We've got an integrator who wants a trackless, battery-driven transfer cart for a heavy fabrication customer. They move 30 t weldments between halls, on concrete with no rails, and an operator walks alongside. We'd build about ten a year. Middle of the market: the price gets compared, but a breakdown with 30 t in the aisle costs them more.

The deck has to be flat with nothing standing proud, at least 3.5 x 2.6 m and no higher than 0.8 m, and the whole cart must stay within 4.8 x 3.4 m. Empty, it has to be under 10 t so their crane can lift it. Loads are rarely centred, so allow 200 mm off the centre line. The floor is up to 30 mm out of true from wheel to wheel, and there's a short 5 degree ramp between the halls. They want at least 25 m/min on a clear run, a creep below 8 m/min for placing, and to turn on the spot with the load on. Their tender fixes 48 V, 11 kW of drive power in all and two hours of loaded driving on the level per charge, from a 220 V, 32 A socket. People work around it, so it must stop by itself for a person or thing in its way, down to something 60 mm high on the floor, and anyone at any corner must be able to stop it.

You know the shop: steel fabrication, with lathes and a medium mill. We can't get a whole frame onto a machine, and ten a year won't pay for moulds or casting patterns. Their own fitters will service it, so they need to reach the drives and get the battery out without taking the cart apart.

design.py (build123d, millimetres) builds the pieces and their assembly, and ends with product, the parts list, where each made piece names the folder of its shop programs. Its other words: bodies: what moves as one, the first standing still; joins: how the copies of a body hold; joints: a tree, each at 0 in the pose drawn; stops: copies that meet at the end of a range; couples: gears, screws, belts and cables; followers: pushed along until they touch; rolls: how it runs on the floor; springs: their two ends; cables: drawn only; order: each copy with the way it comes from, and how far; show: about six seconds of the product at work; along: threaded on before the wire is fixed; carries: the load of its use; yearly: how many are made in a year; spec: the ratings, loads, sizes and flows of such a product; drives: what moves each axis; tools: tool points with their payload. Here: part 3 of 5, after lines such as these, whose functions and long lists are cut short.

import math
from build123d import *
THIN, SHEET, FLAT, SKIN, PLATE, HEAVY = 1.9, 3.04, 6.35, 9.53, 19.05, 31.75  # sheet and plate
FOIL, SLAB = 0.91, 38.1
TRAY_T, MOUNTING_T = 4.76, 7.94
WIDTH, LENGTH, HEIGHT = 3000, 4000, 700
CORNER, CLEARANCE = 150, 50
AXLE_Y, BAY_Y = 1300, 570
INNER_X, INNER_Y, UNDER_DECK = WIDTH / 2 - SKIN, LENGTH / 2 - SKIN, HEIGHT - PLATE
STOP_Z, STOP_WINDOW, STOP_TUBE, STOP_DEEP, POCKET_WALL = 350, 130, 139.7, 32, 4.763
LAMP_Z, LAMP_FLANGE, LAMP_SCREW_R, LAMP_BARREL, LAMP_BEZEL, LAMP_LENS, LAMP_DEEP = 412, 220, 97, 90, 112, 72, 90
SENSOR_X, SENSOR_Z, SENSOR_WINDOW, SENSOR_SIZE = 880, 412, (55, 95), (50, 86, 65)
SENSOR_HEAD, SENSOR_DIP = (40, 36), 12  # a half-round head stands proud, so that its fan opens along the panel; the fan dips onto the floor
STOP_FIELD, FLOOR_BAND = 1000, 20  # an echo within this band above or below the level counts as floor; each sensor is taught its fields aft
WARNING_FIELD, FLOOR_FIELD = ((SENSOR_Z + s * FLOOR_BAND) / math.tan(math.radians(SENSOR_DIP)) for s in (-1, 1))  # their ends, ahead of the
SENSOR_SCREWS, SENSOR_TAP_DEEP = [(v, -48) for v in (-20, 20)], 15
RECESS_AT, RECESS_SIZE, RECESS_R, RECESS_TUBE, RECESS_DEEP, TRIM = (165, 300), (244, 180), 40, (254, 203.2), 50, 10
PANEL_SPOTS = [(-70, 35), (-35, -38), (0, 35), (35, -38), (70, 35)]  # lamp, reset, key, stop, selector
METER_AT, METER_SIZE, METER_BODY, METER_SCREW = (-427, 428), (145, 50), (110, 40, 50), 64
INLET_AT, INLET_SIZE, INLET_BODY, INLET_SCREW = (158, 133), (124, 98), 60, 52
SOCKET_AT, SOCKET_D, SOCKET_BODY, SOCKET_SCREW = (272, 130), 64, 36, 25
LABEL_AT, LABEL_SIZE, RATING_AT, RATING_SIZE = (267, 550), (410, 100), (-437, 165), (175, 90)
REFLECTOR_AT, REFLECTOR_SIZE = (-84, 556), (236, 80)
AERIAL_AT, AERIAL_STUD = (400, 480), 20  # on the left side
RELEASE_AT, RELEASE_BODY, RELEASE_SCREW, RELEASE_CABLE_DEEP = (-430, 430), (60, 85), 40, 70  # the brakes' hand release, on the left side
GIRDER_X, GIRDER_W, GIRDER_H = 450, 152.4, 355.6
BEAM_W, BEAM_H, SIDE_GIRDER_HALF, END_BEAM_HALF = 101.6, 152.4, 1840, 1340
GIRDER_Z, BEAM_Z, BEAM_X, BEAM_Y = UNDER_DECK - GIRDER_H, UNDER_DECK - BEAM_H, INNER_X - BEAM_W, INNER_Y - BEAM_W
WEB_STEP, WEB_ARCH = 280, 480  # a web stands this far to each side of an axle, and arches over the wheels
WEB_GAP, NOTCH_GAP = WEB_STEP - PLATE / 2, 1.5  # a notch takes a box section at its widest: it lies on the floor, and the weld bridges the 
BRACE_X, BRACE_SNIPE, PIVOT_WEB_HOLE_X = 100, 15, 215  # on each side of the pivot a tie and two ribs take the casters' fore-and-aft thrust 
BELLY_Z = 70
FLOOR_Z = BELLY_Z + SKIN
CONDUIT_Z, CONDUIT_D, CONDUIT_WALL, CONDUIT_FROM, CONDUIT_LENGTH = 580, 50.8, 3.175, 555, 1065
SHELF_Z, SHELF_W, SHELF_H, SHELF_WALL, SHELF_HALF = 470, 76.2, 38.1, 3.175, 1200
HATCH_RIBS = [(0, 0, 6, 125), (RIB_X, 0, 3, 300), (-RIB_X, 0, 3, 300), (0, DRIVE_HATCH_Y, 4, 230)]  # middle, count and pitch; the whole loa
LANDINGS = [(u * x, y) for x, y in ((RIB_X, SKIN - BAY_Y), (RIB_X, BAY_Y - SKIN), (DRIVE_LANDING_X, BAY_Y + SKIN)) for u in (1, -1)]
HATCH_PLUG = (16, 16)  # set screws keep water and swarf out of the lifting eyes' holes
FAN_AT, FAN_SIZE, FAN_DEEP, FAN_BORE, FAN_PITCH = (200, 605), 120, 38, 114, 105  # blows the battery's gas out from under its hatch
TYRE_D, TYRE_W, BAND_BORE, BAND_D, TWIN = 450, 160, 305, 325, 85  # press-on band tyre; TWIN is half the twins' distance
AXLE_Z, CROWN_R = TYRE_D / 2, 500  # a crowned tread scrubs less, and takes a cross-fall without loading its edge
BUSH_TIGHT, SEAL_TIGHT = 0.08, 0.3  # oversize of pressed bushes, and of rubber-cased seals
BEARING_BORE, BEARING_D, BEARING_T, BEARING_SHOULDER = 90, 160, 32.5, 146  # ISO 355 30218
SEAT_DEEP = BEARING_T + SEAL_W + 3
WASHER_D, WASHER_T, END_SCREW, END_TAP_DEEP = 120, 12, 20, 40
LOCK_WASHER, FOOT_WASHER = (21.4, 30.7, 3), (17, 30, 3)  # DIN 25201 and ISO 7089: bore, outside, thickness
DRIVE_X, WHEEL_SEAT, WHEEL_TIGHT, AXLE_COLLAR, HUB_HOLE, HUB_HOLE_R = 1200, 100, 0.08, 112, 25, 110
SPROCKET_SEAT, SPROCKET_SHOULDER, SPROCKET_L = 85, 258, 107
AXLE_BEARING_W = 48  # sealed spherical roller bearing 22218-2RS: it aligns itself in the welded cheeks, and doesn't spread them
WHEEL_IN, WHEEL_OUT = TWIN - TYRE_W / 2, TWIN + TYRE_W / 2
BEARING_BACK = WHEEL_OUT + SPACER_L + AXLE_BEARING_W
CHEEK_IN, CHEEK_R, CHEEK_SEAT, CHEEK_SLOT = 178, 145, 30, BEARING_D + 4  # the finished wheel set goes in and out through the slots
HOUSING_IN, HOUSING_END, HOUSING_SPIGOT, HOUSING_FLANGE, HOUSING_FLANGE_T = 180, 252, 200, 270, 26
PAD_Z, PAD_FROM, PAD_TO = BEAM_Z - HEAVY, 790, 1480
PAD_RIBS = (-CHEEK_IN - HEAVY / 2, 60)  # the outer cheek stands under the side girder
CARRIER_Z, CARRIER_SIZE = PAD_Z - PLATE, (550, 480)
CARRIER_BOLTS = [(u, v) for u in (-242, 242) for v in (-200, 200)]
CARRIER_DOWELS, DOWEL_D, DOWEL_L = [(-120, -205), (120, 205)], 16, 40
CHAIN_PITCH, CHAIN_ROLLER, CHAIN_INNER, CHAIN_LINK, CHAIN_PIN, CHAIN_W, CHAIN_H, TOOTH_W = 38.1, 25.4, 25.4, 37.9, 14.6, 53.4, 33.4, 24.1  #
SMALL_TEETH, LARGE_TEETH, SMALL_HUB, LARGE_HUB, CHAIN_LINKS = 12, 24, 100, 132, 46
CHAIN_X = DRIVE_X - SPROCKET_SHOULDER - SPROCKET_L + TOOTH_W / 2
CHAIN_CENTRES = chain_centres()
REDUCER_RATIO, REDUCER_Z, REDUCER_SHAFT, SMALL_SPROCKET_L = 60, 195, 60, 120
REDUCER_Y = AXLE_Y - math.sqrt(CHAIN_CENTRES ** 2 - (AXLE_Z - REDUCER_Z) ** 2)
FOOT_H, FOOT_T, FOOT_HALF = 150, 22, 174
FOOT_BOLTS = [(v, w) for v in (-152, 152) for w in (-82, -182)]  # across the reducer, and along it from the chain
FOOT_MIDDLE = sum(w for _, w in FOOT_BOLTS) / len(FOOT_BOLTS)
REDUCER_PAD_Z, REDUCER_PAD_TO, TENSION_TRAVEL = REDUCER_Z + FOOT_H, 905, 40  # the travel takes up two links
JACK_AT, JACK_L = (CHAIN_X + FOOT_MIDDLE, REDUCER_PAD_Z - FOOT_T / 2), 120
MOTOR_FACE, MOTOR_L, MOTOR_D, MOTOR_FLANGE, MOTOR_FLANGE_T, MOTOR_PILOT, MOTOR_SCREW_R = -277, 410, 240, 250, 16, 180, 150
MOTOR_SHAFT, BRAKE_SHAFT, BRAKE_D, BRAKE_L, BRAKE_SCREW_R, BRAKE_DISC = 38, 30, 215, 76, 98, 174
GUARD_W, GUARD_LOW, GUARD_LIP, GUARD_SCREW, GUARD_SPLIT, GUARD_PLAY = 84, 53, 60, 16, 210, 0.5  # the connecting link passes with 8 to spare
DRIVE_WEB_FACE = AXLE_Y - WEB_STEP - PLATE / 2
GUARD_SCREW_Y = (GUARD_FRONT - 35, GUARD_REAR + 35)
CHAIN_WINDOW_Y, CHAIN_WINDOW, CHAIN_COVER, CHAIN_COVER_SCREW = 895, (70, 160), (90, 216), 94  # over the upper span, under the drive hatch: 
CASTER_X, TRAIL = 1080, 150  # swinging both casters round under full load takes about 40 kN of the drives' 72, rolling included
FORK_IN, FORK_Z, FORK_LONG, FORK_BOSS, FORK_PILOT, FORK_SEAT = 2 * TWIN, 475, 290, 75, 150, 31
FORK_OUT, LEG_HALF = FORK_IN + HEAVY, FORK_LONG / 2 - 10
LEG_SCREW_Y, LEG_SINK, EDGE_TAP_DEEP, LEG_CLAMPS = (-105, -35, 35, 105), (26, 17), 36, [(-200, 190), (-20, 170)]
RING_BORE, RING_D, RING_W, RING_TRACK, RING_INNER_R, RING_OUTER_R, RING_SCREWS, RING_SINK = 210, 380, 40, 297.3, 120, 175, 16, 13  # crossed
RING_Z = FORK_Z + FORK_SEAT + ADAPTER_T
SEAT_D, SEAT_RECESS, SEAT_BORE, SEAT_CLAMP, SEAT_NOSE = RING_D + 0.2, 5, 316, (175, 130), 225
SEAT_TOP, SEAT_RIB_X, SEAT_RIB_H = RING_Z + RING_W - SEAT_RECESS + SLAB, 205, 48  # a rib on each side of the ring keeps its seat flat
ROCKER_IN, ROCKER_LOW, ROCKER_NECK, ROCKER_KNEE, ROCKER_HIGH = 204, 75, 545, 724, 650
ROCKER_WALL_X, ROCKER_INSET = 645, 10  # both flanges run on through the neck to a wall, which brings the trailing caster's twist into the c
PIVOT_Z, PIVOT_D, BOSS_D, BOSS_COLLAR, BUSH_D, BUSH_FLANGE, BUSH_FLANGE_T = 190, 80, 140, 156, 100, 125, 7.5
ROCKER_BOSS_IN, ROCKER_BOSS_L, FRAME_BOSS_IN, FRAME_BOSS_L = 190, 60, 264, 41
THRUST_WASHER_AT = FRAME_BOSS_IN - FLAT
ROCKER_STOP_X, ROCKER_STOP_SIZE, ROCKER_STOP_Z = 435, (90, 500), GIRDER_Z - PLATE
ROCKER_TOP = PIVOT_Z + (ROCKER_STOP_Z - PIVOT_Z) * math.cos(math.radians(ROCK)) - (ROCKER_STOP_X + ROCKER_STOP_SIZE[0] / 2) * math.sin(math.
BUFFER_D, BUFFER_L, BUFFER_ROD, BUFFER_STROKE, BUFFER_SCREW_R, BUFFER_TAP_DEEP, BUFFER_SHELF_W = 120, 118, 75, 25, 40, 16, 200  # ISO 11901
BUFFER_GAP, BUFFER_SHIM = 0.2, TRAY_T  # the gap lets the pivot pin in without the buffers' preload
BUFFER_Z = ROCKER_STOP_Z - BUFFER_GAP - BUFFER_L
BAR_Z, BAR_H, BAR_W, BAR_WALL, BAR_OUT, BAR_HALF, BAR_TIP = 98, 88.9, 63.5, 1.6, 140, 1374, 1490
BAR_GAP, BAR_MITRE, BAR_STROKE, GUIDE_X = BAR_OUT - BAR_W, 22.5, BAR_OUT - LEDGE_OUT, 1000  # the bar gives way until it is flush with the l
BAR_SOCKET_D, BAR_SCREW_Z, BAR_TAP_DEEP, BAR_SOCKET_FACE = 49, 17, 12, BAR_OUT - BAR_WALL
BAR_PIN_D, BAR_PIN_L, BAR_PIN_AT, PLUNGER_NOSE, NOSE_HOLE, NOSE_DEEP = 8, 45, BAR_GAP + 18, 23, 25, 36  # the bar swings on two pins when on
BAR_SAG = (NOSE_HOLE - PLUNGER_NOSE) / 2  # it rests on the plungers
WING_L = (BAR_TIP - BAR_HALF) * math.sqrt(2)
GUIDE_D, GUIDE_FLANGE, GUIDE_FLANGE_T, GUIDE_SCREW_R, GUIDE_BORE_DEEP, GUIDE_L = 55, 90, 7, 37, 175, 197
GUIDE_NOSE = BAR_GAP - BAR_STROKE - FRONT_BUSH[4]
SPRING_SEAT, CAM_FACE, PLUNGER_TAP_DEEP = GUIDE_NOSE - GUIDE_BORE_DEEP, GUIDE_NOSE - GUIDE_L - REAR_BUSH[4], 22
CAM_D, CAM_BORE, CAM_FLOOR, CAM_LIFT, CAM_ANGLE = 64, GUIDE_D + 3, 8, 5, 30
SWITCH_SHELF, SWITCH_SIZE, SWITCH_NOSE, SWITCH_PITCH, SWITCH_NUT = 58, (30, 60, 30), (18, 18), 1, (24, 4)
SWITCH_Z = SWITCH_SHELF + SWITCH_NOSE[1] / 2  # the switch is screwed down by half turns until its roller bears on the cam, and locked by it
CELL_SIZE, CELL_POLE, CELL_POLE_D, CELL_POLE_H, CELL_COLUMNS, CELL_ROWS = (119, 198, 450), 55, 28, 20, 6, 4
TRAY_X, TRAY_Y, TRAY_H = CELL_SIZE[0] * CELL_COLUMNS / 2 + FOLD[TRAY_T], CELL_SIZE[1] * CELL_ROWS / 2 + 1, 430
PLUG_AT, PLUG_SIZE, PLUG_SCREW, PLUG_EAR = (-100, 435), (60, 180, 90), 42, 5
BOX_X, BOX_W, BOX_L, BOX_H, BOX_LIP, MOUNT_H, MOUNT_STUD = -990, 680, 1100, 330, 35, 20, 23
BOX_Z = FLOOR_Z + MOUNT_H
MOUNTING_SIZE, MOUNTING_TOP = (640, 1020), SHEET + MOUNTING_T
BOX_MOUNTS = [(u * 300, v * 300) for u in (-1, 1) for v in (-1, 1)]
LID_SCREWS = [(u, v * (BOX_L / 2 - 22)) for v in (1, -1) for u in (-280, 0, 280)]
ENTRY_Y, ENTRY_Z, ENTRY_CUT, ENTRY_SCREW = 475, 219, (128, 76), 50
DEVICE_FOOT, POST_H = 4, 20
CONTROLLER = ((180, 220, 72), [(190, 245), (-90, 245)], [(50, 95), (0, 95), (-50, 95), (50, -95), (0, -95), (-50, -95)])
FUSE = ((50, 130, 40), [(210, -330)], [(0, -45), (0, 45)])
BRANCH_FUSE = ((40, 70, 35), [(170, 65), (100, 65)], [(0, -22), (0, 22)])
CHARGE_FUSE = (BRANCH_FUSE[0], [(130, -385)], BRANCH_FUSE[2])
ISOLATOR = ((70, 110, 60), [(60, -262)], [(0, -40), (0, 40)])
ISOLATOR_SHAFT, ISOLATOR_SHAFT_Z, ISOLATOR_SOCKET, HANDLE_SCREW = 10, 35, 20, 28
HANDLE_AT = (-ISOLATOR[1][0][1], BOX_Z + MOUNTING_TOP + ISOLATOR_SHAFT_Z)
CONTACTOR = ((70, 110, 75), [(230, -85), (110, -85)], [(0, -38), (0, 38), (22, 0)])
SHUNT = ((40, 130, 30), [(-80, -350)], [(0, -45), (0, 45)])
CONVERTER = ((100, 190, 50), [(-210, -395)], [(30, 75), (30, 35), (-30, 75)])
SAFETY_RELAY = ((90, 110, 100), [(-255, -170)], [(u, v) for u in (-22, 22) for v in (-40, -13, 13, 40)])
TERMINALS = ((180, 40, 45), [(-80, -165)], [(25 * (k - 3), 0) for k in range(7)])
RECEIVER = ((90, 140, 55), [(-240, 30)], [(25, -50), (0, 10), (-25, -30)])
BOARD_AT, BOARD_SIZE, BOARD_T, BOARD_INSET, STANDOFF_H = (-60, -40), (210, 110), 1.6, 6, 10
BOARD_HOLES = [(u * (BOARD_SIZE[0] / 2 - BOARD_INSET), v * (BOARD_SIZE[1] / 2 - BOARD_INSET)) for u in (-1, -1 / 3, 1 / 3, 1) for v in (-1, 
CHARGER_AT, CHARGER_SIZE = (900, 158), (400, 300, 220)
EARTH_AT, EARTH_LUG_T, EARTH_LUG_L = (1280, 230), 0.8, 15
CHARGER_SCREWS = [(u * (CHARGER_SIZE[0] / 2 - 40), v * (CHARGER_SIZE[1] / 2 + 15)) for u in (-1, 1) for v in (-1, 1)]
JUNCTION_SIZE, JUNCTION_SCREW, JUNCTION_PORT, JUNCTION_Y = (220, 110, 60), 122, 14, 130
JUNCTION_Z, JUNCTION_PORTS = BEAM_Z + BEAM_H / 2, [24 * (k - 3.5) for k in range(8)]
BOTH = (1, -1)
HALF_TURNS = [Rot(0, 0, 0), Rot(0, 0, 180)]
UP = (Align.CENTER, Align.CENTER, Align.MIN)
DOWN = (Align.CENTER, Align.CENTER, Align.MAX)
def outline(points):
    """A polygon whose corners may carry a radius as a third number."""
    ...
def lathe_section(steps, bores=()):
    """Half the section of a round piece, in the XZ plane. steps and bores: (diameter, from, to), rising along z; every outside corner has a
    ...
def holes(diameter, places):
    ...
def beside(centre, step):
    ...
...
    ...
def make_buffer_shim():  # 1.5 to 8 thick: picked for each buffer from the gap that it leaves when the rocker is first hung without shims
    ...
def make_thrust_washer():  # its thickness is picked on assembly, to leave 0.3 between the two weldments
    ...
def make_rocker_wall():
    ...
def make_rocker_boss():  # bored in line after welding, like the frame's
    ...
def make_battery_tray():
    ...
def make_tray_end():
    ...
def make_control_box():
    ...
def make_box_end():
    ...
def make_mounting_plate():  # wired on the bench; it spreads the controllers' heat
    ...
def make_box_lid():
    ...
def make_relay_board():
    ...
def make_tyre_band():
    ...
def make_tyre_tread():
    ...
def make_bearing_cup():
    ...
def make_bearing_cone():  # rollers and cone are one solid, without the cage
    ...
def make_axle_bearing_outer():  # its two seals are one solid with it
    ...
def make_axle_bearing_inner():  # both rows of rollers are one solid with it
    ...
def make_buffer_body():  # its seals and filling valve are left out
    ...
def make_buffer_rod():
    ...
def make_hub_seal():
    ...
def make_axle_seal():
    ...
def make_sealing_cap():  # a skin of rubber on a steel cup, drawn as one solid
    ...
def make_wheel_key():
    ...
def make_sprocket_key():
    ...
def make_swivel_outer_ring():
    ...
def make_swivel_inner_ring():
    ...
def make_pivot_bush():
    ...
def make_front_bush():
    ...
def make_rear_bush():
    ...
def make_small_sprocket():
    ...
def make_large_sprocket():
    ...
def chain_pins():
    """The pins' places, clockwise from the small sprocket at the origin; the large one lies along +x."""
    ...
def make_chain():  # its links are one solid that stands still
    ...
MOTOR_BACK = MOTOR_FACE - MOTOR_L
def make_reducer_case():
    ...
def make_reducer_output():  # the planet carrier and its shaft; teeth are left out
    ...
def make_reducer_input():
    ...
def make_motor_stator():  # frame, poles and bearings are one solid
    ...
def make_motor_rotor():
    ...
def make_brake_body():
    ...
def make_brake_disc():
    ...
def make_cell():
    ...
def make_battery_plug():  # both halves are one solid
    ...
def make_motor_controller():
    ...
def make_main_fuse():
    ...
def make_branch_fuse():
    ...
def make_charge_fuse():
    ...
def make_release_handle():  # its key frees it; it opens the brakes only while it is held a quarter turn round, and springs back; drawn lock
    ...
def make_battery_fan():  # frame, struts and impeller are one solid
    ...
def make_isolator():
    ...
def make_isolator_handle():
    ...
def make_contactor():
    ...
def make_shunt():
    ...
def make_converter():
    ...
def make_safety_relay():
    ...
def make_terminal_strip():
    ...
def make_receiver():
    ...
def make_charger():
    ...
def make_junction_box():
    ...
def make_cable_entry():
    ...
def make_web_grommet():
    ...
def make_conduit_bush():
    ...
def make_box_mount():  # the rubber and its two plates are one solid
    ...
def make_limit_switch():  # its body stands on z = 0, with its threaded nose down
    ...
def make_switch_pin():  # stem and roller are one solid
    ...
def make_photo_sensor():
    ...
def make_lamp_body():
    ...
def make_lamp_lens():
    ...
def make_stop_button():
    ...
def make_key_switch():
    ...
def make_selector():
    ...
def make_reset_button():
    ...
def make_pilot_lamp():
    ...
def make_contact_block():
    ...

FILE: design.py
def make_battery_meter():
    with BuildPart() as meter:
        with BuildSketch():
            RectangleRounded(*METER_SIZE, 4)
            add(holes(4.5, beside((0, 0), METER_SCREW)), mode=Mode.SUBTRACT)
        extrude(amount=DEVICE_FOOT)
        with BuildSketch():
            RectangleRounded(*METER_BODY[:2], 2)
        extrude(amount=-METER_BODY[2])
        with Locations((0, 0, DEVICE_FOOT)):
            Box(96, 30, 2, mode=Mode.SUBTRACT)  # display
    return meter.part


def make_charge_inlet():
    with BuildPart() as inlet:
        with BuildSketch():
            RectangleRounded(*INLET_SIZE, 6)
            add(holes(4.5, beside((0, 0), INLET_SCREW)), mode=Mode.SUBTRACT)
        extrude(amount=DEVICE_FOOT)
        with BuildSketch():
            RectangleRounded(84, 80, 12)  # lid
        extrude(amount=10)
        with Locations((0, 41, 6)):
            Cylinder(5, 56, rotation=(0, 90, 0))  # its hinge
        Cylinder(INLET_BODY / 2, 60, align=DOWN)
    return inlet.part


def make_pendant_socket():
    with BuildPart() as socket:
        Cylinder(SOCKET_D / 2, DEVICE_FOOT, align=UP)
        Cylinder(19, 18, align=UP)
        Cylinder(SOCKET_BODY / 2, 40, align=DOWN)
        with Locations((0, 0, 18)):
            Hole(15, 8)
            with PolarLocations(10, 12):
                Hole(1.2, 14)
        extrude(holes(4.5, beside((0, 0), SOCKET_SCREW)), amount=DEVICE_FOOT, mode=Mode.SUBTRACT)
    return socket.part

def make_edge_trim():
    width, height = RECESS_SIZE
    with BuildPart() as trim:
        with BuildSketch():
            RectangleRounded(width + 2 * TRIM, height + 2 * TRIM, RECESS_R + TRIM)
        extrude(amount=3)
        with BuildSketch():
            RectangleRounded(width, height, RECESS_R)
        extrude(amount=-SKIN)
        with BuildSketch():
            RectangleRounded(width - 6, height - 6, RECESS_R - 3)
        extrude(amount=SKIN, both=True, mode=Mode.SUBTRACT)
    return trim.part


def make_side_reflector():
    with BuildPart() as reflector:
        with BuildSketch():
            RectangleRounded(*REFLECTOR_SIZE, 4)
        extrude(amount=3)
    return reflector.part


def make_aerial():
    with BuildPart() as aerial:
        Cylinder(30, 14, align=UP)
        fillet(aerial.edges().group_by(Axis.Z)[-1], 8)
        Cylinder(8, AERIAL_STUD, align=DOWN)
    return aerial.part


# ================================================================ bought: fasteners
CAP_HEAD = {3: (5.5, 2.5), 4: (7, 3), 5: (8.5, 4), 6: (10, 5), 8: (13, 6), 10: (16, 8), 12: (18, 10), 16: (24, 14), 20: (30, 17)}  # ISO 4762: head, key
BUTTON_HEAD = {4: (7.6, 2.2, 2.5), 6: (10.5, 3.3, 4), 8: (14, 4.4, 5)}  # ISO 7380: head, its height, key


def hexagon(across, z):
    with BuildSketch(Plane.XY.offset(z)) as sketch:
        RegularPolygon(across / 2, 6, major_radius=False)
    return sketch.sketch


def make_cap_screw(d, length):
    head, key = CAP_HEAD[d]
    with BuildPart() as screw:
        Cylinder(head / 2, d, align=UP)
        Cylinder(d / 2, length, align=DOWN)
        extrude(hexagon(key, d), amount=-0.55 * d, mode=Mode.SUBTRACT)
    return screw.part


def make_button_screw(d, length):
    head, height, key = BUTTON_HEAD[d]
    with BuildPart() as screw:
        revolve(Plane.XZ * outline([(0, -length), (d / 2, -length), (d / 2, 0), (head / 2, 0), (head / 2, height, 0.85 * height), (0, height)]), Axis.Z)
        extrude(hexagon(key, height), amount=-0.6 * height, mode=Mode.SUBTRACT)
    return screw.part


def make_hatch_screw():
    with BuildPart() as screw:
        revolve(Plane.XZ * outline([(0, -30), (4, -30), (4, -4.96), (8.96, 0), (0, 0)]), Axis.Z)
        extrude(hexagon(5, 0), amount=-3, mode=Mode.SUBTRACT)
    return screw.part


def make_hatch_plug():
    with BuildPart() as plug:
        Cylinder(HATCH_PLUG[0] / 2, HATCH_PLUG[1], align=DOWN)
        extrude(hexagon(8, 0), amount=-6.4, mode=Mode.SUBTRACT)
    return plug.part


def make_m16_bolt(length):
    with BuildPart() as bolt:
        extrude(hexagon(24, 0), amount=10)
        Cylinder(8, length, align=DOWN)
    return bolt.part


def make_nut(d, across, height):
    with BuildPart() as nut:
        extrude(hexagon(across, 0), amount=height)
        Hole(d / 2)
    return nut.part


def make_lock_nut(d, across, height, overall):
    with BuildPart() as nut:
        add(make_nut(d, across, height))
        Cylinder(0.44 * across, overall, align=UP)
        Hole(d / 2)
    return nut.part


def make_washer(bore, outside, thickness):
    with BuildPart() as washer:
        Cylinder(outside / 2, thickness, align=UP)
        Hole(bore / 2)
    return washer.part


def make_bar_pin():  # 0.5 oversize as sold; drawn as it sits in its hole, with its turns as one wall
    with BuildPart() as pin:
        Cylinder((BAR_PIN_D + BUSH_TIGHT) / 2, BAR_PIN_L)
        Hole(BAR_PIN_D / 2 - 1.5)
    return pin.part


def make_earth_lug():
    with BuildPart() as lug:
        with BuildSketch():
            Circle(6)
            Rectangle(11, 3.4, align=(Align.MIN, Align.CENTER))
            Circle(3.2, mode=Mode.SUBTRACT)
        extrude(amount=EARTH_LUG_T)
        extrude(Plane.YZ.offset(10) * holes(4, [(0, 2)]), amount=EARTH_LUG_L - 10)
    return lug.part


def make_dowel():
    with BuildPart() as dowel:
        revolve(lathe_section([(DOWEL_D, 0, DOWEL_L)]), Axis.Z)
    return dowel.part


def make_standoff():
    with BuildPart() as standoff:
        extrude(hexagon(5.5, 0), amount=STANDOFF_H)
        Cylinder(1.5, 6, align=DOWN)
        with Locations((0, 0, STANDOFF_H)):
            Hole(1.5, 7)
    return standoff.part


# ================================================================ places
def place(origin, z, x):
    return Plane(origin=origin, x_dir=x, z_dir=z).location


FLIP = Rot(0, 180, 0)
ENDS = [turn * place((0, -LENGTH / 2, 0), (0, -1, 0), (1, 0, 0)) for turn in HALF_TURNS]  # front, rear
SIDES = RIGHT, LEFT = [turn * place((WIDTH / 2, 0, 0), (1, 0, 0), (0, 1, 0)) for turn in HALF_TURNS]
CORNERS = [turn * place((s * (WIDTH - CORNER) / 2, -(LENGTH - CORNER) / 2, 0), (s, -1, 0), (1, s, 0)) for turn in HALF_TURNS for s in BOTH]
STOPS = [corner * Pos(0, STOP_Z, -SKIN - STOP_DEEP) for corner in CORNERS]
PANEL = RIGHT * Pos(*RECESS_AT, -SKIN - RECESS_DEEP)
BUTTONS = STOPS + [PANEL * Pos(*spot) for spot in PANEL_SPOTS]
COVERS = [side * Pos(s * AXLE_Y, 0) for side in SIDES for s in BOTH]
GUIDES = [end * Pos(s * GUIDE_X, BAR_Z) for end in ENDS for s in BOTH]
SWITCHES = [guide * Location((0, SWITCH_Z, CAM_FACE), (-90, 0, 0)) for guide in GUIDES]
WINDOWS = [end * Pos(s * SENSOR_X, SENSOR_Z) for end in ENDS for s in BOTH]
SENSORS = [window * Rot(SENSOR_DIP, 0, 0) for window in WINDOWS]
LAMPS = [end * Pos(0, LAMP_Z) for end in ENDS]
JUNCTIONS = [wall * Pos(u, JUNCTION_Z, -SKIN - BEAM_W) * FLIP for wall, u in ((ENDS[0], 0), (ENDS[1], 0), (RIGHT, JUNCTION_Y))]
BEAMS = [(side, SIDE_GIRDER_HALF) for side in SIDES] + [(end, END_BEAM_HALF) for end in ENDS]
CONDUITS = [turn * Location((0, -CONDUIT_FROM, CONDUIT_Z), (90, 0, 0)) for turn in HALF_TURNS]
BOX = Pos(BOX_X, 0, BOX_Z)
ENTRIES = [place((BOX_X + BOX_W / 2, s * ENTRY_Y, ENTRY_Z), (1, 0, 0), (0, 1, 0)) for s in BOTH]
PLUG = place((PLUG_AT[0], -TRAY_Y - FLAT, PLUG_AT[1]), (0, -1, 0), (1, 0, 0))
CELLS = [(CELL_SIZE[0] * (column - (CELL_COLUMNS - 1) / 2), CELL_SIZE[1] * (row - (CELL_ROWS - 1) / 2) * (-1) ** column) for column in range(CELL_COLUMNS) for row in range(CELL_ROWS)]  # in the order of their links

CHAINS = [place((s * CHAIN_X, REDUCER_Y, REDUCER_Z), (s, 0, 0), (0, AXLE_Y - REDUCER_Y, AXLE_Z - REDUCER_Z)) for s in BOTH]  # right, left
SMALL_PIN, LARGE_PIN = chain_pins()[0], chain_pins()[CHAIN_LINKS // 2 - 2] - Vector(CHAIN_CENTRES, 0)  # a pin in a gap of each sprocket
OUTPUTS = [chain * Rot(0, 0, math.degrees(math.atan2(SMALL_PIN.Y, SMALL_PIN.X))) for chain in CHAINS]
AXLES = [chain * Pos(CHAIN_CENTRES, 0, DRIVE_X - CHAIN_X) * Rot(0, 0, math.degrees(math.atan2(LARGE_PIN.Y, LARGE_PIN.X))) for chain in CHAINS]
REDUCERS = [place((s * CHAIN_X, REDUCER_Y, REDUCER_Z), (s, 0, 0), (0, 0, 1)) for s in BOTH]
MOTORS = [place((s * CHAIN_X, REDUCER_Y, REDUCER_Z), (s, 0, 0), (0, 0, s)) for s in BOTH]
CHAIN_WINDOWS = [Pos(s * CHAIN_X, CHAIN_WINDOW_Y, REDUCER_PAD_Z + PLATE) for s in BOTH]
CARRIERS = [Pos(0, AXLE_Y) * turn * Pos(DRIVE_X, 0) for turn in HALF_TURNS]
HOUSINGS = [place((s * DRIVE_X, AXLE_Y, AXLE_Z), (s * way, 0, 0), (0, s * way, 0)) for s in BOTH for way in BOTH]  # outer, inner of each side
DRIVE_WHEELS = [axle * Pos(0, 0, s * TWIN) for axle in AXLES for s in BOTH]

SWIVELS = [Pos(s * CASTER_X, -AXLE_Y) for s in BOTH]
RINGS = [swivel * Pos(0, 0, RING_Z + RING_W) * FLIP for swivel in SWIVELS]
PINS = [swivel * place((0, TRAIL, AXLE_Z), (1, 0, 0), (0, 1, 0)) for swivel in SWIVELS]
CASTER_WHEELS = [pin * Pos(0, 0, s * TWIN) for pin in PINS for s in BOTH]
PIVOT = place((0, -AXLE_Y, PIVOT_Z), (0, 1, 0), (1, 0, 0))
PIVOT_ENDS = [PIVOT, PIVOT * FLIP]
BUFFERS = [Pos(s * ROCKER_STOP_X, -AXLE_Y, BUFFER_Z) for s in BOTH]
SOCKETS = [guide * Pos(0, -BAR_SAG) for guide in GUIDES]
AXLE_BEARINGS = [housing * Pos(0, 0, BEARING_BACK - AXLE_BEARING_W / 2) for housing in HOUSINGS]
BEARINGS = [wheel * way * Pos(0, 0, TYRE_W / 2 - SEAT_DEEP) for wheel in CASTER_WHEELS for way in (Pos(), FLIP)]  # z runs from the cup's back toward its seal
WASHERS = ([axle * Pos(0, 0, -SPROCKET_SHOULDER - SPROCKET_L) * FLIP for axle in AXLES] + [output * Pos(0, 0, SMALL_SPROCKET_L - TOOTH_W / 2) for output in OUTPUTS]
           + [pin * way * Pos(0, 0, FORK_OUT) for pin in PINS for way in (Pos(), FLIP)] + [end * Pos(0, 0, FRAME_BOSS_IN + FRAME_BOSS_L) for end in PIVOT_ENDS])
JACK_HEAD = REDUCER_Y + FOOT_HALF + JACK_L


def across(y, thickness):
    """The place of a plate that stands across the cart, centred on y."""
    return Location((0, y + thickness / 2, 0), (90, 0, 0))


def along(x, thickness):
    """The place of a plate that stands along the cart, centred on x."""
    return place((x - thickness / 2, 0, 0), (1, 0, 0), (0, 1, 0))


def in_box(kind):
    return [BOX * Pos(x, y, MOUNTING_TOP) for x, y in kind[1]]


REAR_WEB = across(BAY_Y, SKIN)


if __name__ == "__main__":
    main_girder, side_girder, end_beam, pivot_web, drive_web, bay_web = make_main_girder(), make_side_girder(), make_end_beam(), make_pivot_web(), make_drive_web(), make_bay_web()
    frame_boss, rocker_stop, drive_pad, pad_rib, reducer_pad = make_frame_boss(), make_rocker_stop(), make_drive_pad(), make_pad_rib(), make_reducer_pad()
    conduit, cable_shelf, side_hatch, hatch_screw, hatch_plug = make_conduit(), make_cable_shelf(), make_side_hatch(), make_hatch_screw(), make_hatch_plug()
    wheel_skirt, end_panel, corner_plate, lifting_lug, wheel_cover = make_wheel_skirt(), make_end_panel(), make_corner_plate(), make_lifting_lug(), make_wheel_cover()
    stop_pocket, stop_plate, lamp_flange, ledge, sensor_bracket = make_stop_pocket(), make_stop_plate(), make_lamp_flange(), make_ledge(), make_sensor_bracket()
    touch_bar, bar_wing, wing_cap, guide_housing, plunger = make_touch_bar(), make_bar_wing(), make_wing_cap(), make_guide_housing(), make_plunger()
    bar_spring, switch_cam, switch_bracket, front_bush, rear_bush = make_bar_spring(), make_switch_cam(), make_switch_bracket(), make_front_bush(), make_rear_bush()
    axle, drive_core, spacer_ring, end_washer, bearing_housing = make_axle(), make_drive_core(), make_spacer_ring(), make_end_washer(), make_bearing_housing()
    cheek, carrier_plate, nut_bar, guard_band, guard_side = make_cheek(), make_carrier_plate(), make_nut_bar(), make_guard_band(), make_guard_side()
    caster_core, caster_pin, fork_leg, fork_plate, swivel_adapter = make_caster_core(), make_caster_pin(), make_fork_leg(), make_fork_plate(), make_swivel_adapter()
    ring_seat, rocker_web, rocker_flange, rocker_wall, rocker_boss = make_ring_seat(), make_rocker_web(), make_rocker_flange(), make_rocker_wall(), make_rocker_boss()
    tyre_band, tyre_tread, bearing_cup, bearing_cone, hub_seal = make_tyre_band(), make_tyre_tread(), make_bearing_cup(), make_bearing_cone(), make_hub_seal()
    axle_seal, sealing_cap, wheel_key, sprocket_key = make_axle_seal(), make_sealing_cap(), make_wheel_key(), make_sprocket_key()
    axle_bearing_outer, axle_bearing_inner, thrust_washer = make_axle_bearing_outer(), make_axle_bearing_inner(), make_thrust_washer()
    buffer_shelf, buffer_body, buffer_rod, tray_guide, bar_socket = make_buffer_shelf(), make_buffer_body(), make_buffer_rod(), make_tray_guide(), make_bar_socket()
    seat_rib, buffer_shim, pivot_tie, pivot_rib, hatch_landing = make_seat_rib(), make_buffer_shim(), make_pivot_tie(), make_pivot_rib(), make_hatch_landing()
    outer_ring, inner_ring, pivot_bush, dowel, jack_nut = make_swivel_outer_ring(), make_swivel_inner_ring(), make_pivot_bush(), make_dowel(), make_nut(16, 24, 14.8)
    small_sprocket, large_sprocket, chain = make_small_sprocket(), make_large_sprocket(), make_chain()
    reducer_case, reducer_output, reducer_input = make_reducer_case(), make_reducer_output(), make_reducer_input()
    motor_stator, motor_rotor, brake_body, brake_disc = make_motor_stator(), make_motor_rotor(), make_brake_body(), make_brake_disc()
    tray_end, box_end, cell, controller, junction_box = make_tray_end(), make_box_end(), make_cell(), make_motor_controller(), make_junction_box()
    cable_entry, web_grommet, box_mount, standoff, limit_switch = make_cable_entry(), make_web_grommet(), make_box_mount(), make_standoff(), make_limit_switch()
    photo_sensor, lamp_body, lamp_lens = make_photo_sensor(), make_lamp_body(), make_lamp_lens()
    stop_button, contact_block, switch_pin, conduit_bush = make_stop_button(), make_contact_block(), make_switch_pin(), make_conduit_bush()
    girder_cap, beam_cap, hatch_rib, jack_screw, foot_bolt = make_girder_cap(), make_beam_cap(), make_hatch_rib(), make_m16_bolt(JACK_L), make_m16_bolt(60)
    guard_wall, guard_baffle, chain_cover, contactor, branch_fuse = make_guard_wall(), make_guard_baffle(), make_chain_cover(), make_contactor(), make_branch_fuse()
    housing_shim, cone_sleeve, foot_washer, lock_washer, bar_pin = make_housing_shim(), make_cone_sleeve(), make_washer(*FOOT_WASHER), make_washer(*LOCK_WASHER), make_bar_pin()
    nut = {5: make_nut(5, 8, 4.7), 8: make_lock_nut(8, 13, 6.8, 9.2), 18: make_nut(SWITCH_NOSE[0], *SWITCH_NUT)}
    cap = {size: make_cap_screw(*size) for size in ((3, 6), (3, 8), (4, 45), (5, 10), (5, 12), (5, 16), (5, 20), (6, 10), (6, 12), (8, 12), (8, 20), (8, 90), (10, 20), (10, 55),
                                                    (12, 35), (12, 50), (12, 55), (16, 45), (16, 50), (20, 45))}
    button = {size: make_button_screw(*size) for size in ((4, 12), (6, 12), (8, 12))}

    assembly = Compound(children=[
        *[Location((s * GIRDER_X, 0, GIRDER_Z + GIRDER_H / 2), (90, 0, 0)) * main_girder for s in BOTH],  # Main girder
        *[turn * Location((BEAM_X + BEAM_W / 2, 0, BEAM_Z + BEAM_H / 2), (90, 0, 0)) * side_girder for turn in HALF_TURNS],  # Side girder
        *[end * Location((0, BEAM_Z + BEAM_H / 2, -SKIN - BEAM_W / 2), (0, 90, 0)) * end_beam for end in ENDS],  # End beam
        *[end * Pos(s * GIRDER_X, GIRDER_Z, -SKIN - BEAM_W) * girder_cap for end in ENDS for s in BOTH],  # Girder cap
        *[wall * Location((s * half, BEAM_Z + BEAM_H / 2, -SKIN - BEAM_W / 2), (0, 90 * s, 0)) * beam_cap for wall, half in BEAMS for s in BOTH],  # Beam cap
        *[across(-AXLE_Y + s * WEB_STEP, PLATE) * pivot_web for s in BOTH],  # Pivot web
        *[across(AXLE_Y - s * WEB_STEP, PLATE) * drive_web for s in BOTH],  # Drive web
        *[across(-s * BAY_Y, SKIN) * bay_web for s in BOTH],  # Bay web
        *[end * Pos(0, 0, FRAME_BOSS_IN) * frame_boss for end in PIVOT_ENDS],  # Frame boss
        *[Pos(0, -AXLE_Y, 0) * along(s * BRACE_X, SKIN) * pivot_tie for s in BOTH],  # Pivot tie
        *[Pos(0, -AXLE_Y, 0) * turn * Pos(0, WEB_STEP + PLATE / 2, 0) * along(s * BRACE_X, SKIN) * pivot_rib for turn in HALF_TURNS for s in BOTH],  # Pivot rib
        *[Pos(x, 0, UNDER_DECK) * across(y, SKIN) * hatch_landing for x, y in LANDINGS],  # Hatch landing
        *[Pos(s * ROCKER_STOP_X, -AXLE_Y, ROCKER_STOP_Z) * rocker_stop for s in BOTH],  # Rocker stop
        *[turn * along(s * (GIRDER_X - GIRDER_W / 2 - PLATE / 2), PLATE) * tray_guide for turn in HALF_TURNS for s in BOTH],  # Tray guide
        *[Pos(0, AXLE_Y, PAD_Z) * turn * drive_pad for turn in HALF_TURNS],  # Drive pad
        *[carrier * Pos(0, 0, BEAM_Z) * along(x, PLATE) * pad_rib for carrier in CARRIERS for x in PAD_RIBS],  # Pad rib
        *[Pos(0, 0, REDUCER_PAD_Z) * way * reducer_pad for way in (Pos(), Pos(0, 0, PLATE) * FLIP)],  # Reducer pad
        *[spot * conduit for spot in CONDUITS],  # Conduit
        *[spot * mouth * conduit_bush for spot in CONDUITS for mouth in (FLIP, Pos(0, 0, CONDUIT_LENGTH))],  # Conduit bush
        *[end * Location((0, SHELF_Z, -SKIN), (0, 90, 0)) * cable_shelf for end in ENDS],  # Cable shelf
        Pos(0, 0, BELLY_Z) * make_belly_plate(),  # Belly plate-1
        Location((0, 0, UNDER_DECK), (0, 0, 180)) * make_deck_panel(),  # Deck panel-1
        Pos(0, 0, UNDER_DECK) * make_rear_deck_panel(),  # Rear deck panel-1
        Pos(0, 0, UNDER_DECK) * make_battery_hatch(),  # Battery hatch-1
        *[turn * Pos(0, 0, UNDER_DECK) * side_hatch for turn in HALF_TURNS],  # Side hatch
        Pos(0, 0, UNDER_DECK) * make_drive_hatch(),  # Drive hatch-1
        *[Pos(x, y, UNDER_DECK) * across(pitch * (k - (count - 1) / 2), PLATE) * hatch_rib for x, y, count, pitch in HATCH_RIBS for k in range(count)],  # Hatch rib
        *[Pos(x, y, HEIGHT - 0.04) * hatch_screw for x, y in BATTERY_HATCH_SCREWS + [(s * x, y) for s in BOTH for x, y in SIDE_HATCH_SCREWS] + DRIVE_HATCH_SCREWS],  # Hatch screw
        *[Pos(x, y, HEIGHT - 1) * hatch_plug for x, y in HATCH_EYES],  # Hatch plug
        *[side * way * wheel_skirt for side in SIDES for way in (Pos(0, 0, -SKIN), FLIP)],  # Wheel skirt
        RIGHT * Pos(0, 0, -SKIN) * make_control_skirt(),  # Control skirt-1
        LEFT * Pos(0, 0, -SKIN) * make_plain_skirt(),  # Plain skirt-1
        *[end * Pos(0, 0, -SKIN) * end_panel for end in ENDS],  # End panel
        *[corner * Pos(0, 0, -SKIN) * corner_plate for corner in CORNERS],  # Corner plate
        *[corner * Location((PLATE / 2, 0, 0), (0, -90, 0)) * lifting_lug for corner in CORNERS],  # Lifting lug
        *[stop * stop_pocket for stop in STOPS],  # Stop pocket
        *[stop * Pos(0, 0, -SHEET) * stop_plate for stop in STOPS],  # Stop plate
        PANEL * make_panel_pocket(),  # Panel pocket-1
        PANEL * Pos(0, 0, -SHEET) * make_control_panel(),  # Control panel-1
        *[window * sensor_bracket for window in WINDOWS],  # Sensor bracket
        *[cover * wheel_cover for cover in COVERS],  # Wheel cover
        *[cover * Pos(u, v, SHEET) * button[8, 12] for cover in COVERS for u, v in COVER_SCREWS],  # Cover screw
        *[end * place((0, 0, 0), (0, 1, 0), (0, 0, 1)) * ledge for end in ENDS],  # Ledge
        *[end * Pos(u, v, SHEET) * button[6, 12] for end in ENDS for u, v in LEDGE_HOLES],  # Ledge screw
        *[lamp * lamp_flange for lamp in LAMPS],  # Lamp flange
        *[lamp * Pos(u, v, SHEET) * button[6, 12] for lamp in LAMPS for u, v in LAMP_SCREWS],  # Lamp screw
        *[lamp * Pos(0, 0, SHEET) * lamp_body for lamp in LAMPS],  # Lamp body
        *[lamp * Pos(0, 0, SHEET) * lamp_lens for lamp in LAMPS],  # Lamp lens
        *[lamp * Pos(u, v) * FLIP * cap[3, 8] for lamp in LAMPS for u, v in BEZEL_SCREWS],  # Bezel screw
        *[sensor * photo_sensor for sensor in SENSORS],  # Photo sensor
        *[sensor * Location((SENSOR_SIZE[0] / 2 + SHEET, v, w), (0, 90, 0)) * cap[5, 16] for sensor in SENSORS for v, w in SENSOR_SCREWS],  # Sensor screw
        *[spot * stop_button for spot in STOPS + [BUTTONS[7]]],  # Stop button
        BUTTONS[4] * make_pilot_lamp(),  # Pilot lamp-1
        BUTTONS[5] * make_reset_button(),  # Reset button-1
        BUTTONS[6] * make_key_switch(),  # Key switch-1
        BUTTONS[8] * make_selector(),  # Selector-1
        *[spot * Pos(0, 0, -SHEET) * contact_block for spot in BUTTONS],  # Contact block
        RIGHT * Pos(*RECESS_AT) * make_edge_trim(),  # Edge trim-1
        RIGHT * Pos(*METER_AT) * make_battery_meter(),  # Battery meter-1
        RIGHT * Pos(*INLET_AT) * make_charge_inlet(),  # Charge inlet-1
        RIGHT * Pos(*SOCKET_AT) * make_pendant_socket(),  # Pendant socket-1
        *[RIGHT * Pos(u, v, DEVICE_FOOT) * button[4, 12] for u, v in beside(METER_AT, METER_SCREW) + beside(INLET_AT, INLET_SCREW) + beside(SOCKET_AT, SOCKET_SCREW)],  # Fitting screw
        RIGHT * Pos(*LABEL_AT) * make_label_plate(),  # Label plate-1
        RIGHT * Pos(*RATING_AT) * make_rating_plate(),  # Rating plate-1
        RIGHT * Pos(*REFLECTOR_AT) * make_side_reflector(),  # Side reflector-1
        LEFT * Pos(*AERIAL_AT) * make_aerial(),  # Aerial-1
        LEFT * Pos(*AERIAL_AT, -SKIN) * FLIP * make_nut(16, 24, 8),  # Aerial nut-1
        LEFT * Pos(*RELEASE_AT) * make_release_handle(),  # Release handle-1

        *[end * Location((0, BAR_Z - BAR_SAG, BAR_OUT - BAR_W / 2), (0, 90, 0)) * touch_bar for end in ENDS],  # Touch bar
        *[end * place((s * BAR_HALF, BAR_Z - BAR_SAG, BAR_OUT), (s, 0, -1), (-s, 0, -1)) * Pos(BAR_W / 2, 0) * bar_wing for end in ENDS for s in BOTH],  # Bar wing
        *[end * Location((s * BAR_TIP, BAR_Z - BAR_SAG, BAR_OUT - (WING_L + BAR_W) / math.sqrt(2)), (0, s * 90, 0)) * wing_cap for end in ENDS for s in BOTH],  # Wing cap
        *[spot * bar_socket for spot in SOCKETS],  # Bar socket
        *[spot * Pos(0, v * BAR_SCREW_Z, BAR_OUT) * button[6, 12] for spot in SOCKETS for v in BOTH],  # Bar screw
        *[guide * guide_housing for guide in GUIDES],  # Guide housing
        *[guide * Pos(0, 0, GUIDE_NOSE) * front_bush for guide in GUIDES],  # Front bush
        *[guide * Pos(0, 0, GUIDE_NOSE - GUIDE_L) * FLIP * rear_bush for guide in GUIDES],  # Rear bush
        *[guide * plunger for guide in GUIDES],  # Plunger
        *[guide * Pos(0, 0, SPRING_SEAT) * bar_spring for guide in GUIDES],  # Bar spring
        *[guide * switch_cam for guide in GUIDES],  # Switch cam
        *[guide * Pos(0, 0, CAM_FACE - CAM_FLOOR) * FLIP * cap[10, 20] for guide in GUIDES],  # Cam screw
        *[guide * Location((0, 0, BAR_PIN_AT), (90, 0, 0)) * bar_pin for guide in GUIDES],  # Bar pin
        *[guide * Rot(0, 0, 90) * switch_bracket for guide in GUIDES],  # Switch bracket
        *[guide * Pos(u, v, -SKIN - GUIDE_FLANGE_T - TRAY_T) * FLIP * cap[8, 20] for guide in GUIDES for u, v in GUIDE_SCREWS],  # Guide screw
        *[spot * limit_switch for spot in SWITCHES],  # Limit switch
        *[spot * switch_pin for spot in SWITCHES],  # Switch pin
        *[spot * Pos(0, 0, SWITCH_SHELF - SWITCH_Z) * nut[18] for spot in SWITCHES],  # Switch nut

        *[carrier * Pos(0, 0, CARRIER_Z) * carrier_plate for carrier in CARRIERS],  # Carrier plate

        *[housing * Pos(0, 0, CHEEK_IN) * cheek for housing in HOUSINGS],  # Cheek
        *[carrier * Pos(u, v, CARRIER_Z) * FLIP * cap[20, 45] for carrier in CARRIERS for u, v in CARRIER_BOLTS],  # Carrier bolt
        *[carrier * Pos(u, v, PAD_Z - 16) * dowel for carrier in CARRIERS for u, v in CARRIER_DOWELS],  # Dowel
        *[housing * bearing_housing for housing in HOUSINGS],  # Bearing housing
        *[housing * Pos(0, 0, CHEEK_IN + CHEEK_SEAT) * housing_shim for housing in HOUSINGS],  # Housing shim
        *[housing * Pos(u, v, HOUSING_BACK) * cap[16, 50] for housing in HOUSINGS for u, v in HOUSING_HOLES],  # Housing screw
        *[spot * axle_bearing_outer for spot in AXLE_BEARINGS],  # Axle bearing outer
        *[spot * axle_bearing_inner for spot in AXLE_BEARINGS],  # Axle bearing inner
        *[housing * Pos(0, 0, HOUSING_END) * FLIP * sealing_cap for housing in HOUSINGS[::2]],  # Sealing cap
        *[housing * Pos(0, 0, HOUSING_END) * FLIP * axle_seal for housing in HOUSINGS[1::2]],  # Axle seal
        *[spot * axle for spot in AXLES],  # Axle
        *[wheel * wheel_key for wheel in DRIVE_WHEELS],  # Wheel key
        *[spot * turn * Pos(0, 0, AXLE_KEYS[2][2]) * sprocket_key for spot in AXLES for turn in HALF_TURNS],  # Sprocket key
        *[wheel * drive_core for wheel in DRIVE_WHEELS],  # Drive core
        *[wheel * caster_core for wheel in CASTER_WHEELS],  # Caster core
        *[wheel * tyre_band for wheel in DRIVE_WHEELS + CASTER_WHEELS],  # Tyre band
        *[wheel * tyre_tread for wheel in DRIVE_WHEELS + CASTER_WHEELS],  # Tyre tread
        *[bearing * bearing_cup for bearing in BEARINGS],  # Bearing cup
        *[bearing * bearing_cone for bearing in BEARINGS],  # Bearing cone
        *[spot * spacer_ring for spot in [housing * Pos(0, 0, WHEEL_OUT) for housing in HOUSINGS] + [bearing * Pos(0, 0, BEARING_T) for bearing in BEARINGS]],  # Spacer ring
        *[bearing * Pos(0, 0, SEAT_DEEP) * FLIP * hub_seal for bearing in BEARINGS],  # Hub seal
        *[washer * end_washer for washer in WASHERS],  # End washer
        *[washer * Pos(0, 0, WASHER_T) * lock_washer for washer in WASHERS],  # Lock washer
        *[washer * Pos(0, 0, WASHER_T + LOCK_WASHER[2]) * cap[20, 45] for washer in WASHERS],  # End screw
        *[spot * Pos(0, 0, CHAIN_X - DRIVE_X) * large_sprocket for spot in AXLES],  # Large sprocket
        *[output * small_sprocket for output in OUTPUTS],  # Small sprocket
        *[spot * chain for spot in CHAINS],  # Chain
        *[reducer * reducer_case for reducer in REDUCERS],  # Reducer case
        *[output * reducer_output for output in OUTPUTS],  # Reducer output
        *[motor * reducer_input for motor in MOTORS],  # Reducer input
        *[motor * motor_stator for motor in MOTORS],  # Motor stator
        *[motor * motor_rotor for motor in MOTORS],  # Motor rotor
        *[motor * brake_body for motor in MOTORS],  # Brake body
        *[motor * brake_disc for motor in MOTORS],  # Brake disc
        *[motor * Pos(u, v, MOTOR_FACE - MOTOR_FLANGE_T) * FLIP * cap[12, 35] for motor in MOTORS for u, v in MOTOR_SCREWS],  # Motor screw
        *[motor * Pos(u, v, MOTOR_BACK - BRAKE_L) * FLIP * cap[8, 90] for motor in MOTORS for u, v in BRAKE_SCREWS],  # Brake screw
        *[Pos(s * (CHAIN_X + FOOT_MIDDLE), REDUCER_Y + v, REDUCER_PAD_Z - FOOT_T - PLATE) * nut_bar for s in BOTH for v, _ in FOOT_BOLTS[::2]],  # Nut bar
        *[Pos(s * (CHAIN_X + w), REDUCER_Y + v, REDUCER_PAD_Z + PLATE) * foot_washer for s in BOTH for v, w in FOOT_BOLTS],  # Foot washer
        *[Pos(s * (CHAIN_X + w), REDUCER_Y + v, REDUCER_PAD_Z + PLATE + FOOT_WASHER[2]) * foot_bolt for s in BOTH for v, w in FOOT_BOLTS],  # Foot bolt
        *[spot * chain_cover for spot in CHAIN_WINDOWS],  # Chain cover
        *[spot * Pos(u, v, SHEET) * cap[8, 12] for spot in CHAIN_WINDOWS for u, v in CHAIN_COVER_SCREWS],  # Chain cover screw
        *[Location((s * JACK_AT[0], JACK_HEAD, JACK_AT[1]), (-90, 0, 0)) * jack_screw for s in BOTH],  # Jack screw
        *[Location((s * JACK_AT[0], AXLE_Y - WEB_GAP, JACK_AT[1]), (-90, 0, 0)) * jack_nut for s in BOTH],  # Jack nut
        *[Location((s * CHAIN_X, 0, 0), (0, 0, 90)) * guard_band for s in BOTH],  # Guard band
        *[along(s * CHAIN_X + way * (GUARD_W + THIN) / 2, THIN) * guard_side for s in BOTH for way in BOTH],  # Guard side
        *[along(s * CHAIN_X + way * (GUARD_W / 2 + GUARD_PLAY + SHEET / 2), SHEET) * guard_wall for s in BOTH for way in BOTH],  # Guard wall
        *[Pos(s * CHAIN_X, 0, (WEB_ARCH + REDUCER_PAD_Z) / 2) * across(DRIVE_WEB_FACE + SHEET / 2, SHEET) * guard_baffle for s in BOTH],  # Guard baffle
        *[Pos(s * CHAIN_X + u * GUARD_SCREW, y, z - THIN) * FLIP * cap[8, 12] for s in BOTH for y, z in zip(GUARD_SCREW_Y, (REDUCER_PAD_Z, PAD_Z)) for u in BOTH],  # Guard screw

        *[across(-AXLE_Y + s * (ROCKER_IN + SLAB / 2), SLAB) * rocker_web for s in BOTH],  # Rocker web
        *[Pos(0, -AXLE_Y, z) * rocker_flange for z in (ROCKER_TOP - ROCKER_INSET - SKIN, ROCKER_LOW + ROCKER_INSET)],  # Rocker flange
        *[Pos(0, -AXLE_Y, (ROCKER_LOW + ROCKER_HIGH) / 2) * along(s * (ROCKER_WALL_X + SKIN / 2), SKIN) * rocker_wall for s in BOTH],  # Rocker wall
        *[spot * Pos(0, 0, -BUFFER_SHIM - SLAB) * buffer_shelf for spot in BUFFERS],  # Buffer shelf
        *[spot * Pos(0, 0, -BUFFER_SHIM) * buffer_shim for spot in BUFFERS],  # Buffer shim
        *[spot * buffer_body for spot in BUFFERS],  # Buffer body
        *[spot * buffer_rod for spot in BUFFERS],  # Buffer rod
        *[spot * Pos(u, v, -BUFFER_SHIM - SLAB) * FLIP * cap[10, 55] for spot in BUFFERS for u, v in BUFFER_SCREWS],  # Buffer screw
        *[ring * turn * Pos(0, 0, SEAT_RECESS - SLAB) * ring_seat for ring, turn in zip(RINGS, HALF_TURNS)],  # Ring seat
        *[swivel * Pos(0, 0, SEAT_TOP) * along(s * SEAT_RIB_X, PLATE) * seat_rib for swivel in SWIVELS for s in BOTH],  # Seat rib
        *[end * Pos(0, 0, ROCKER_BOSS_IN) * rocker_boss for end in PIVOT_ENDS],  # Rocker boss
        *[end * Pos(0, 0, ROCKER_BOSS_IN + ROCKER_BOSS_L) * pivot_bush for end in PIVOT_ENDS],  # Pivot bush
        *[end * Pos(0, 0, THRUST_WASHER_AT) * thrust_washer for end in PIVOT_ENDS],  # Thrust washer
        PIVOT * make_pivot_pin(),  # Pivot pin-1
        *[ring * outer_ring for ring in RINGS],  # Swivel outer ring
        *[ring * inner_ring for ring in RINGS],  # Swivel inner ring
        *[ring * Pos(u, v, RING_W - RING_SINK) * cap[12, 50] for ring in RINGS for u, v in RING_OUTER_HOLES],  # Ring screw
        *[swivel * Pos(0, 0, FORK_Z + FORK_SEAT) * swivel_adapter for swivel in SWIVELS],  # Swivel adapter
        *[swivel * Pos(0, 0, FORK_Z) * fork_plate for swivel in SWIVELS],  # Fork plate
        *[pin * Pos(0, 0, z) * fork_leg for pin in PINS for z in (FORK_IN, -FORK_OUT)],  # Fork leg
        *[swivel * Pos(u, v, FORK_Z + HEAVY - LEG_SINK[1]) * cap[16, 45] for swivel in SWIVELS for u, v in LEG_SCREWS],  # Leg screw
        *[swivel * Pos(u, v, RING_Z + RING_W - RING_SINK) * cap[12, 55] for swivel in SWIVELS for u, v in RING_INNER_HOLES],  # Fork screw
        *[pin * caster_pin for pin in PINS],  # Caster pin
        *[wheel * cone_sleeve for wheel in CASTER_WHEELS],  # Cone sleeve

        Pos(0, 0, FLOOR_Z) * make_battery_tray(),  # Battery tray-1
        *[Pos(0, 0, FLOOR_Z) * across(-s * (TRAY_Y + FLAT / 2), FLAT) * tray_end for s in BOTH],  # Tray end
        *[Pos(x, y, FLOOR_Z + TRAY_T) * cell for x, y in CELLS],  # Cell
        PLUG * make_battery_plug(),  # Battery plug-1
        *[PLUG * Pos(s * PLUG_SCREW, 0, PLUG_EAR) * cap[5, 10] for s in BOTH],  # Plug screw
        REAR_WEB * Pos(*FAN_AT, SKIN) * make_battery_fan(),  # Battery fan-1
        *[REAR_WEB * Pos(u, v, SKIN + FAN_DEEP) * cap[4, 45] for u, v in FAN_SCREWS],  # Fan screw
        Pos(*CHARGER_AT, FLOOR_Z) * make_charger(),  # Charger-1
        *[Pos(CHARGER_AT[0] + u, CHARGER_AT[1] + v, FLOOR_Z + DEVICE_FOOT) * cap[8, 12] for u, v in CHARGER_SCREWS],  # Charger screw
        Pos(*EARTH_AT, FLOOR_Z) * make_earth_lug(),  # Earth lug-1
        Pos(*EARTH_AT, FLOOR_Z + EARTH_LUG_T) * cap[6, 10],  # Earth screw-1
        *[BOX * Pos(u, v, -MOUNT_H) * box_mount for u, v in BOX_MOUNTS],  # Box mount
        *[BOX * Pos(u, v) * end * nut[8] for end in (Pos(0, 0, MOUNTING_TOP), Pos(0, 0, -MOUNT_H - SKIN) * FLIP) for u, v in BOX_MOUNTS],  # Mount nut
        BOX * make_control_box(),  # Control box-1
        *[BOX * Rot(0, 0, 90 * s) * box_end for s in BOTH],  # Box end
        BOX * Pos(0, 0, BOX_H) * make_box_lid(),  # Box lid-1
        *[BOX * Pos(u, v, BOX_H + SHEET) * cap[5, 12] for u, v in LID_SCREWS],  # Lid screw
        *[BOX * Pos(u, v, BOX_H - SHEET) * FLIP * nut[5] for u, v in LID_SCREWS],  # Lid nut
        BOX * Pos(0, 0, SHEET) * make_mounting_plate(),  # Mounting plate-1
        *[spot * controller for spot in in_box(CONTROLLER)],  # Motor controller
        in_box(FUSE)[0] * make_main_fuse(),  # Main fuse-1
        *[spot * branch_fuse for spot in in_box(BRANCH_FUSE)],  # Branch fuse
        in_box(CHARGE_FUSE)[0] * make_charge_fuse(),  # Charge fuse-1
        in_box(ISOLATOR)[0] * make_isolator(),  # Isolator-1
        LEFT * Pos(*HANDLE_AT) * make_isolator_handle(),  # Isolator handle-1
        *[LEFT * Pos(u, v, DEVICE_FOOT) * button[4, 12] for u, v in beside(HANDLE_AT, HANDLE_SCREW) + beside(RELEASE_AT, RELEASE_SCREW)],  # Handle screw
        *[spot * contactor for spot in in_box(CONTACTOR)],  # Contactor
        in_box(SHUNT)[0] * make_shunt(),  # Shunt-1
        in_box(CONVERTER)[0] * make_converter(),  # Converter-1
        in_box(SAFETY_RELAY)[0] * make_safety_relay(),  # Safety relay-1
        in_box(TERMINALS)[0] * make_terminal_strip(),  # Terminal strip-1
        in_box(RECEIVER)[0] * make_receiver(),  # Receiver-1
        *[BOX * Pos(u, v, MOUNTING_TOP + DEVICE_FOOT) * cap[5, 10] for u, v in DEVICE_SCREWS],  # Device screw
        *[BOX * Pos(*BOARD_AT) * Pos(u, v, MOUNTING_TOP) * standoff for u, v in BOARD_HOLES],  # Standoff
        BOX * Pos(*BOARD_AT, MOUNTING_TOP + STANDOFF_H) * make_relay_board(),  # Relay board-1
        *[BOX * Pos(*BOARD_AT) * Pos(u, v, MOUNTING_TOP + STANDOFF_H + BOARD_T) * cap[3, 6] for u, v in BOARD_HOLES],  # Board screw
        *[entry * cable_entry for entry in ENTRIES],  # Cable entry
        *[entry * Pos(0, s * ENTRY_SCREW, 12) * cap[5, 20] for entry in ENTRIES for s in BOTH],  # Entry screw
        *[entry * Pos(0, s * ENTRY_SCREW, -SHEET) * FLIP * nut[5] for entry in ENTRIES for s in BOTH],  # Entry nut
        *[REAR_WEB * Pos(u, v) * web_grommet for u, v in GROMMETS],  # Web grommet
        *[junction * junction_box for junction in JUNCTIONS],  # Junction box
        *[junction * Pos(s * JUNCTION_SCREW, 0, DEVICE_FOOT) * cap[6, 12] for junction in JUNCTIONS for s in BOTH],  # Junction screw
    ])


# ================================================================ product
def made(material, finish, *names):
    return {name: {"folder": name.lower().replace(" ", "_"), "material": material, "finish": finish} for name in names}


def bought(what, material, finish, grams, *threads):
    return {"bought": what, "material": material, "finish": finish, "grams": grams, **({"threads": list(threads)} if threads else {})}


def thread(d, pitch, start, end, male=False):
    return {"male": male, "d": d, "pitch": pitch, "from": list(start), "to": list(end)}


def some(name, *numbers):
    return [f"{name}-{number}" for number in numbers]


def batch(name, size, k=0):
    """The k-th run of so many copies of a piece."""
    return some(name, *range(k * size + 1, (k + 1) * size + 1))


def point(spot, *local):
    return list((spot * Pos(*local)).position)


def way(spot, *local):
    return [round(v, 6) for v in (spot * Pos(*local)).position - spot.position]


S355, S235, C45, ALLOY = "structural steel S355", "mild steel S235", "steel C45", "alloy steel 42CrMo4"
YELLOW, DARK, BLACK, GREY = "#f0a800 paint", "#2e3033 paint", "black paint", "#9a9c9e paint"
TYRE, TAPER = "press-on band tyre 450 x 160 - 305, crowned, polyurethane 95 Shore A, 5800 kg", "taper roller bearing 30218, 90 x 160 x 32.5"
SPHERICAL, BUFFER = "sealed spherical roller bearing 22218-2RS, 90 x 160 x 48", "compact nitrogen gas spring 120 x 118, stroke 25, preload 66 kN"
SWIVEL = "bolted crossed roller bearing 210 x 380 x 40, static 281 kN"
REDUCER = "two-stage planetary reducer 60:1, foot mounted, 3000 N m, 5000 peak, shaft 60 with two keys"
MOTOR = "separately excited DC traction motor 48 V 5.5 kW, 35 N m up to 1500 rpm, 2200 rpm with weakened field, with speed sensor"
BRAKE, LAMP = "spring-applied brake 125 N m, 24 V 55 W, bore 30, with varistor, cable release and its monitoring switch", "sealed LED warning lamp with sounder, 24 V 5 W, panel mount 90 mm, brass M3 inserts"
SWITCH, MAIN_SWITCH = "safety limit switch with sprung roller pin in an M18 x 1 nose, two positively opened contacts to IEC 60947-5-1 annex K, IP67, 24 V 4 A", "isolator switch 630 A 80 V with door handle and extension shaft"
SCANNER = (f"scanning photoelectric obstacle sensor 24 V 3 W, fan of 170 degrees, range 3 m, response 70 ms, stop field to {STOP_FIELD} mm, warning field to {WARNING_FIELD:.0f} mm, "
           f"floor as reference contour to {FLOOR_FIELD:.0f} mm, monitored outputs, IP66")
BLIND_SPEED = 15  # m/min, over floor that the sensors haven't swept clear
BARREL = thread(22, 1.5, (0, 0, -0.5), (0, 0, -13), male=True)

PIECES = {
    **made(S355, YELLOW, "Main girder", "Side girder", "End beam", "Pivot web", "Drive web", "Bay web", "Frame boss", "Rocker stop", "Drive pad", "Pad rib", "Reducer pad", "Belly plate", "Lifting lug",
           "Tray guide", "Pivot tie", "Pivot rib", "Hatch landing"),
    **made(S235, YELLOW, "Girder cap", "Beam cap", "Conduit", "Cable shelf", "Wheel skirt", "Control skirt", "Plain skirt", "End panel", "Corner plate", "Sensor bracket", "Wheel cover", "Ledge",
           "Touch bar", "Bar wing", "Wing cap", "Guard band", "Guard side", "Guard wall", "Guard baffle", "Chain cover"),
    **made(S355, DARK, "Deck panel", "Rear deck panel", "Battery hatch", "Side hatch", "Drive hatch", "Hatch rib", "Carrier plate", "Cheek", "Rocker web", "Rocker flange", "Rocker wall",
           "Buffer shelf", "Ring seat", "Seat rib", "Rocker boss", "Fork plate", "Fork leg"),
    **made(S235, BLACK, "Stop pocket", "Stop plate", "Battery tray", "Tray end"),
    **made(S235, GREY, "Panel pocket", "Control panel", "Control box", "Box end", "Box lid"),
    **made(S235, "#4a4644 paint", "Lamp flange"),
    **made(S235, "zinc steel", "Switch bracket", "Nut bar", "Thrust washer", "Buffer shim"),
    **made("free-cutting steel 11SMnPb30", "zinc steel", "Switch cam"),
    **made("steel DC01", "steel", "Housing shim"),
    **made("aluminium 6061-T6", "aluminium", "Mounting plate", "Bar socket"),
    **made(C45, "blackened steel", "Bearing housing", "Drive core", "Caster core", "Spacer ring", "Cone sleeve", "End washer", "Swivel adapter", "Guide housing"),
    **made(ALLOY, "ground steel", "Axle", "Caster pin", "Pivot pin"),
    **made("stainless steel 303", "stainless steel", "Plunger"),
    **made("spring steel", "blackened steel", "Bar spring"),
    **made("aluminium 5052-H32", "white paint", "Label plate"),
    **made("aluminium 5052-H32", "aluminium", "Rating plate"),
    **made("FR4", "green", "Relay board"),
    "Tyre band": bought(TYRE, "steel", "blackened steel", 12400),
    "Tyre tread": bought(TYRE, "polyurethane rubber", "#8a5a3c rubber", 13500),
    "Bearing cup": bought(TAPER, "bearing steel 100Cr6", "ground steel", 825),
    "Bearing cone": bought(TAPER, "bearing steel 100Cr6", "ground steel", 1675),
    "Hub seal": bought("rotary shaft seal 120 x 160 x 12, type A, NBR", "rubber NBR", "black rubber", 190),
    "Axle seal": bought("rotary shaft seal 90 x 110 x 12, type A, NBR", "rubber NBR", "black rubber", 83),
    "Sealing cap": bought("bore sealing cap 110 x 12, NBR", "rubber NBR", "black rubber", 110),
    "Axle bearing outer": bought(SPHERICAL, "bearing steel 100Cr6", "ground steel", 1300),
    "Axle bearing inner": bought(SPHERICAL, "bearing steel 100Cr6", "ground steel", 2400),
    "Buffer body": bought(BUFFER, "steel", "blackened steel", 5400, *[thread(10, 1.5, (u, v, 0), (u, v, BUFFER_TAP_DEEP)) for u, v in BUFFER_SCREWS]),
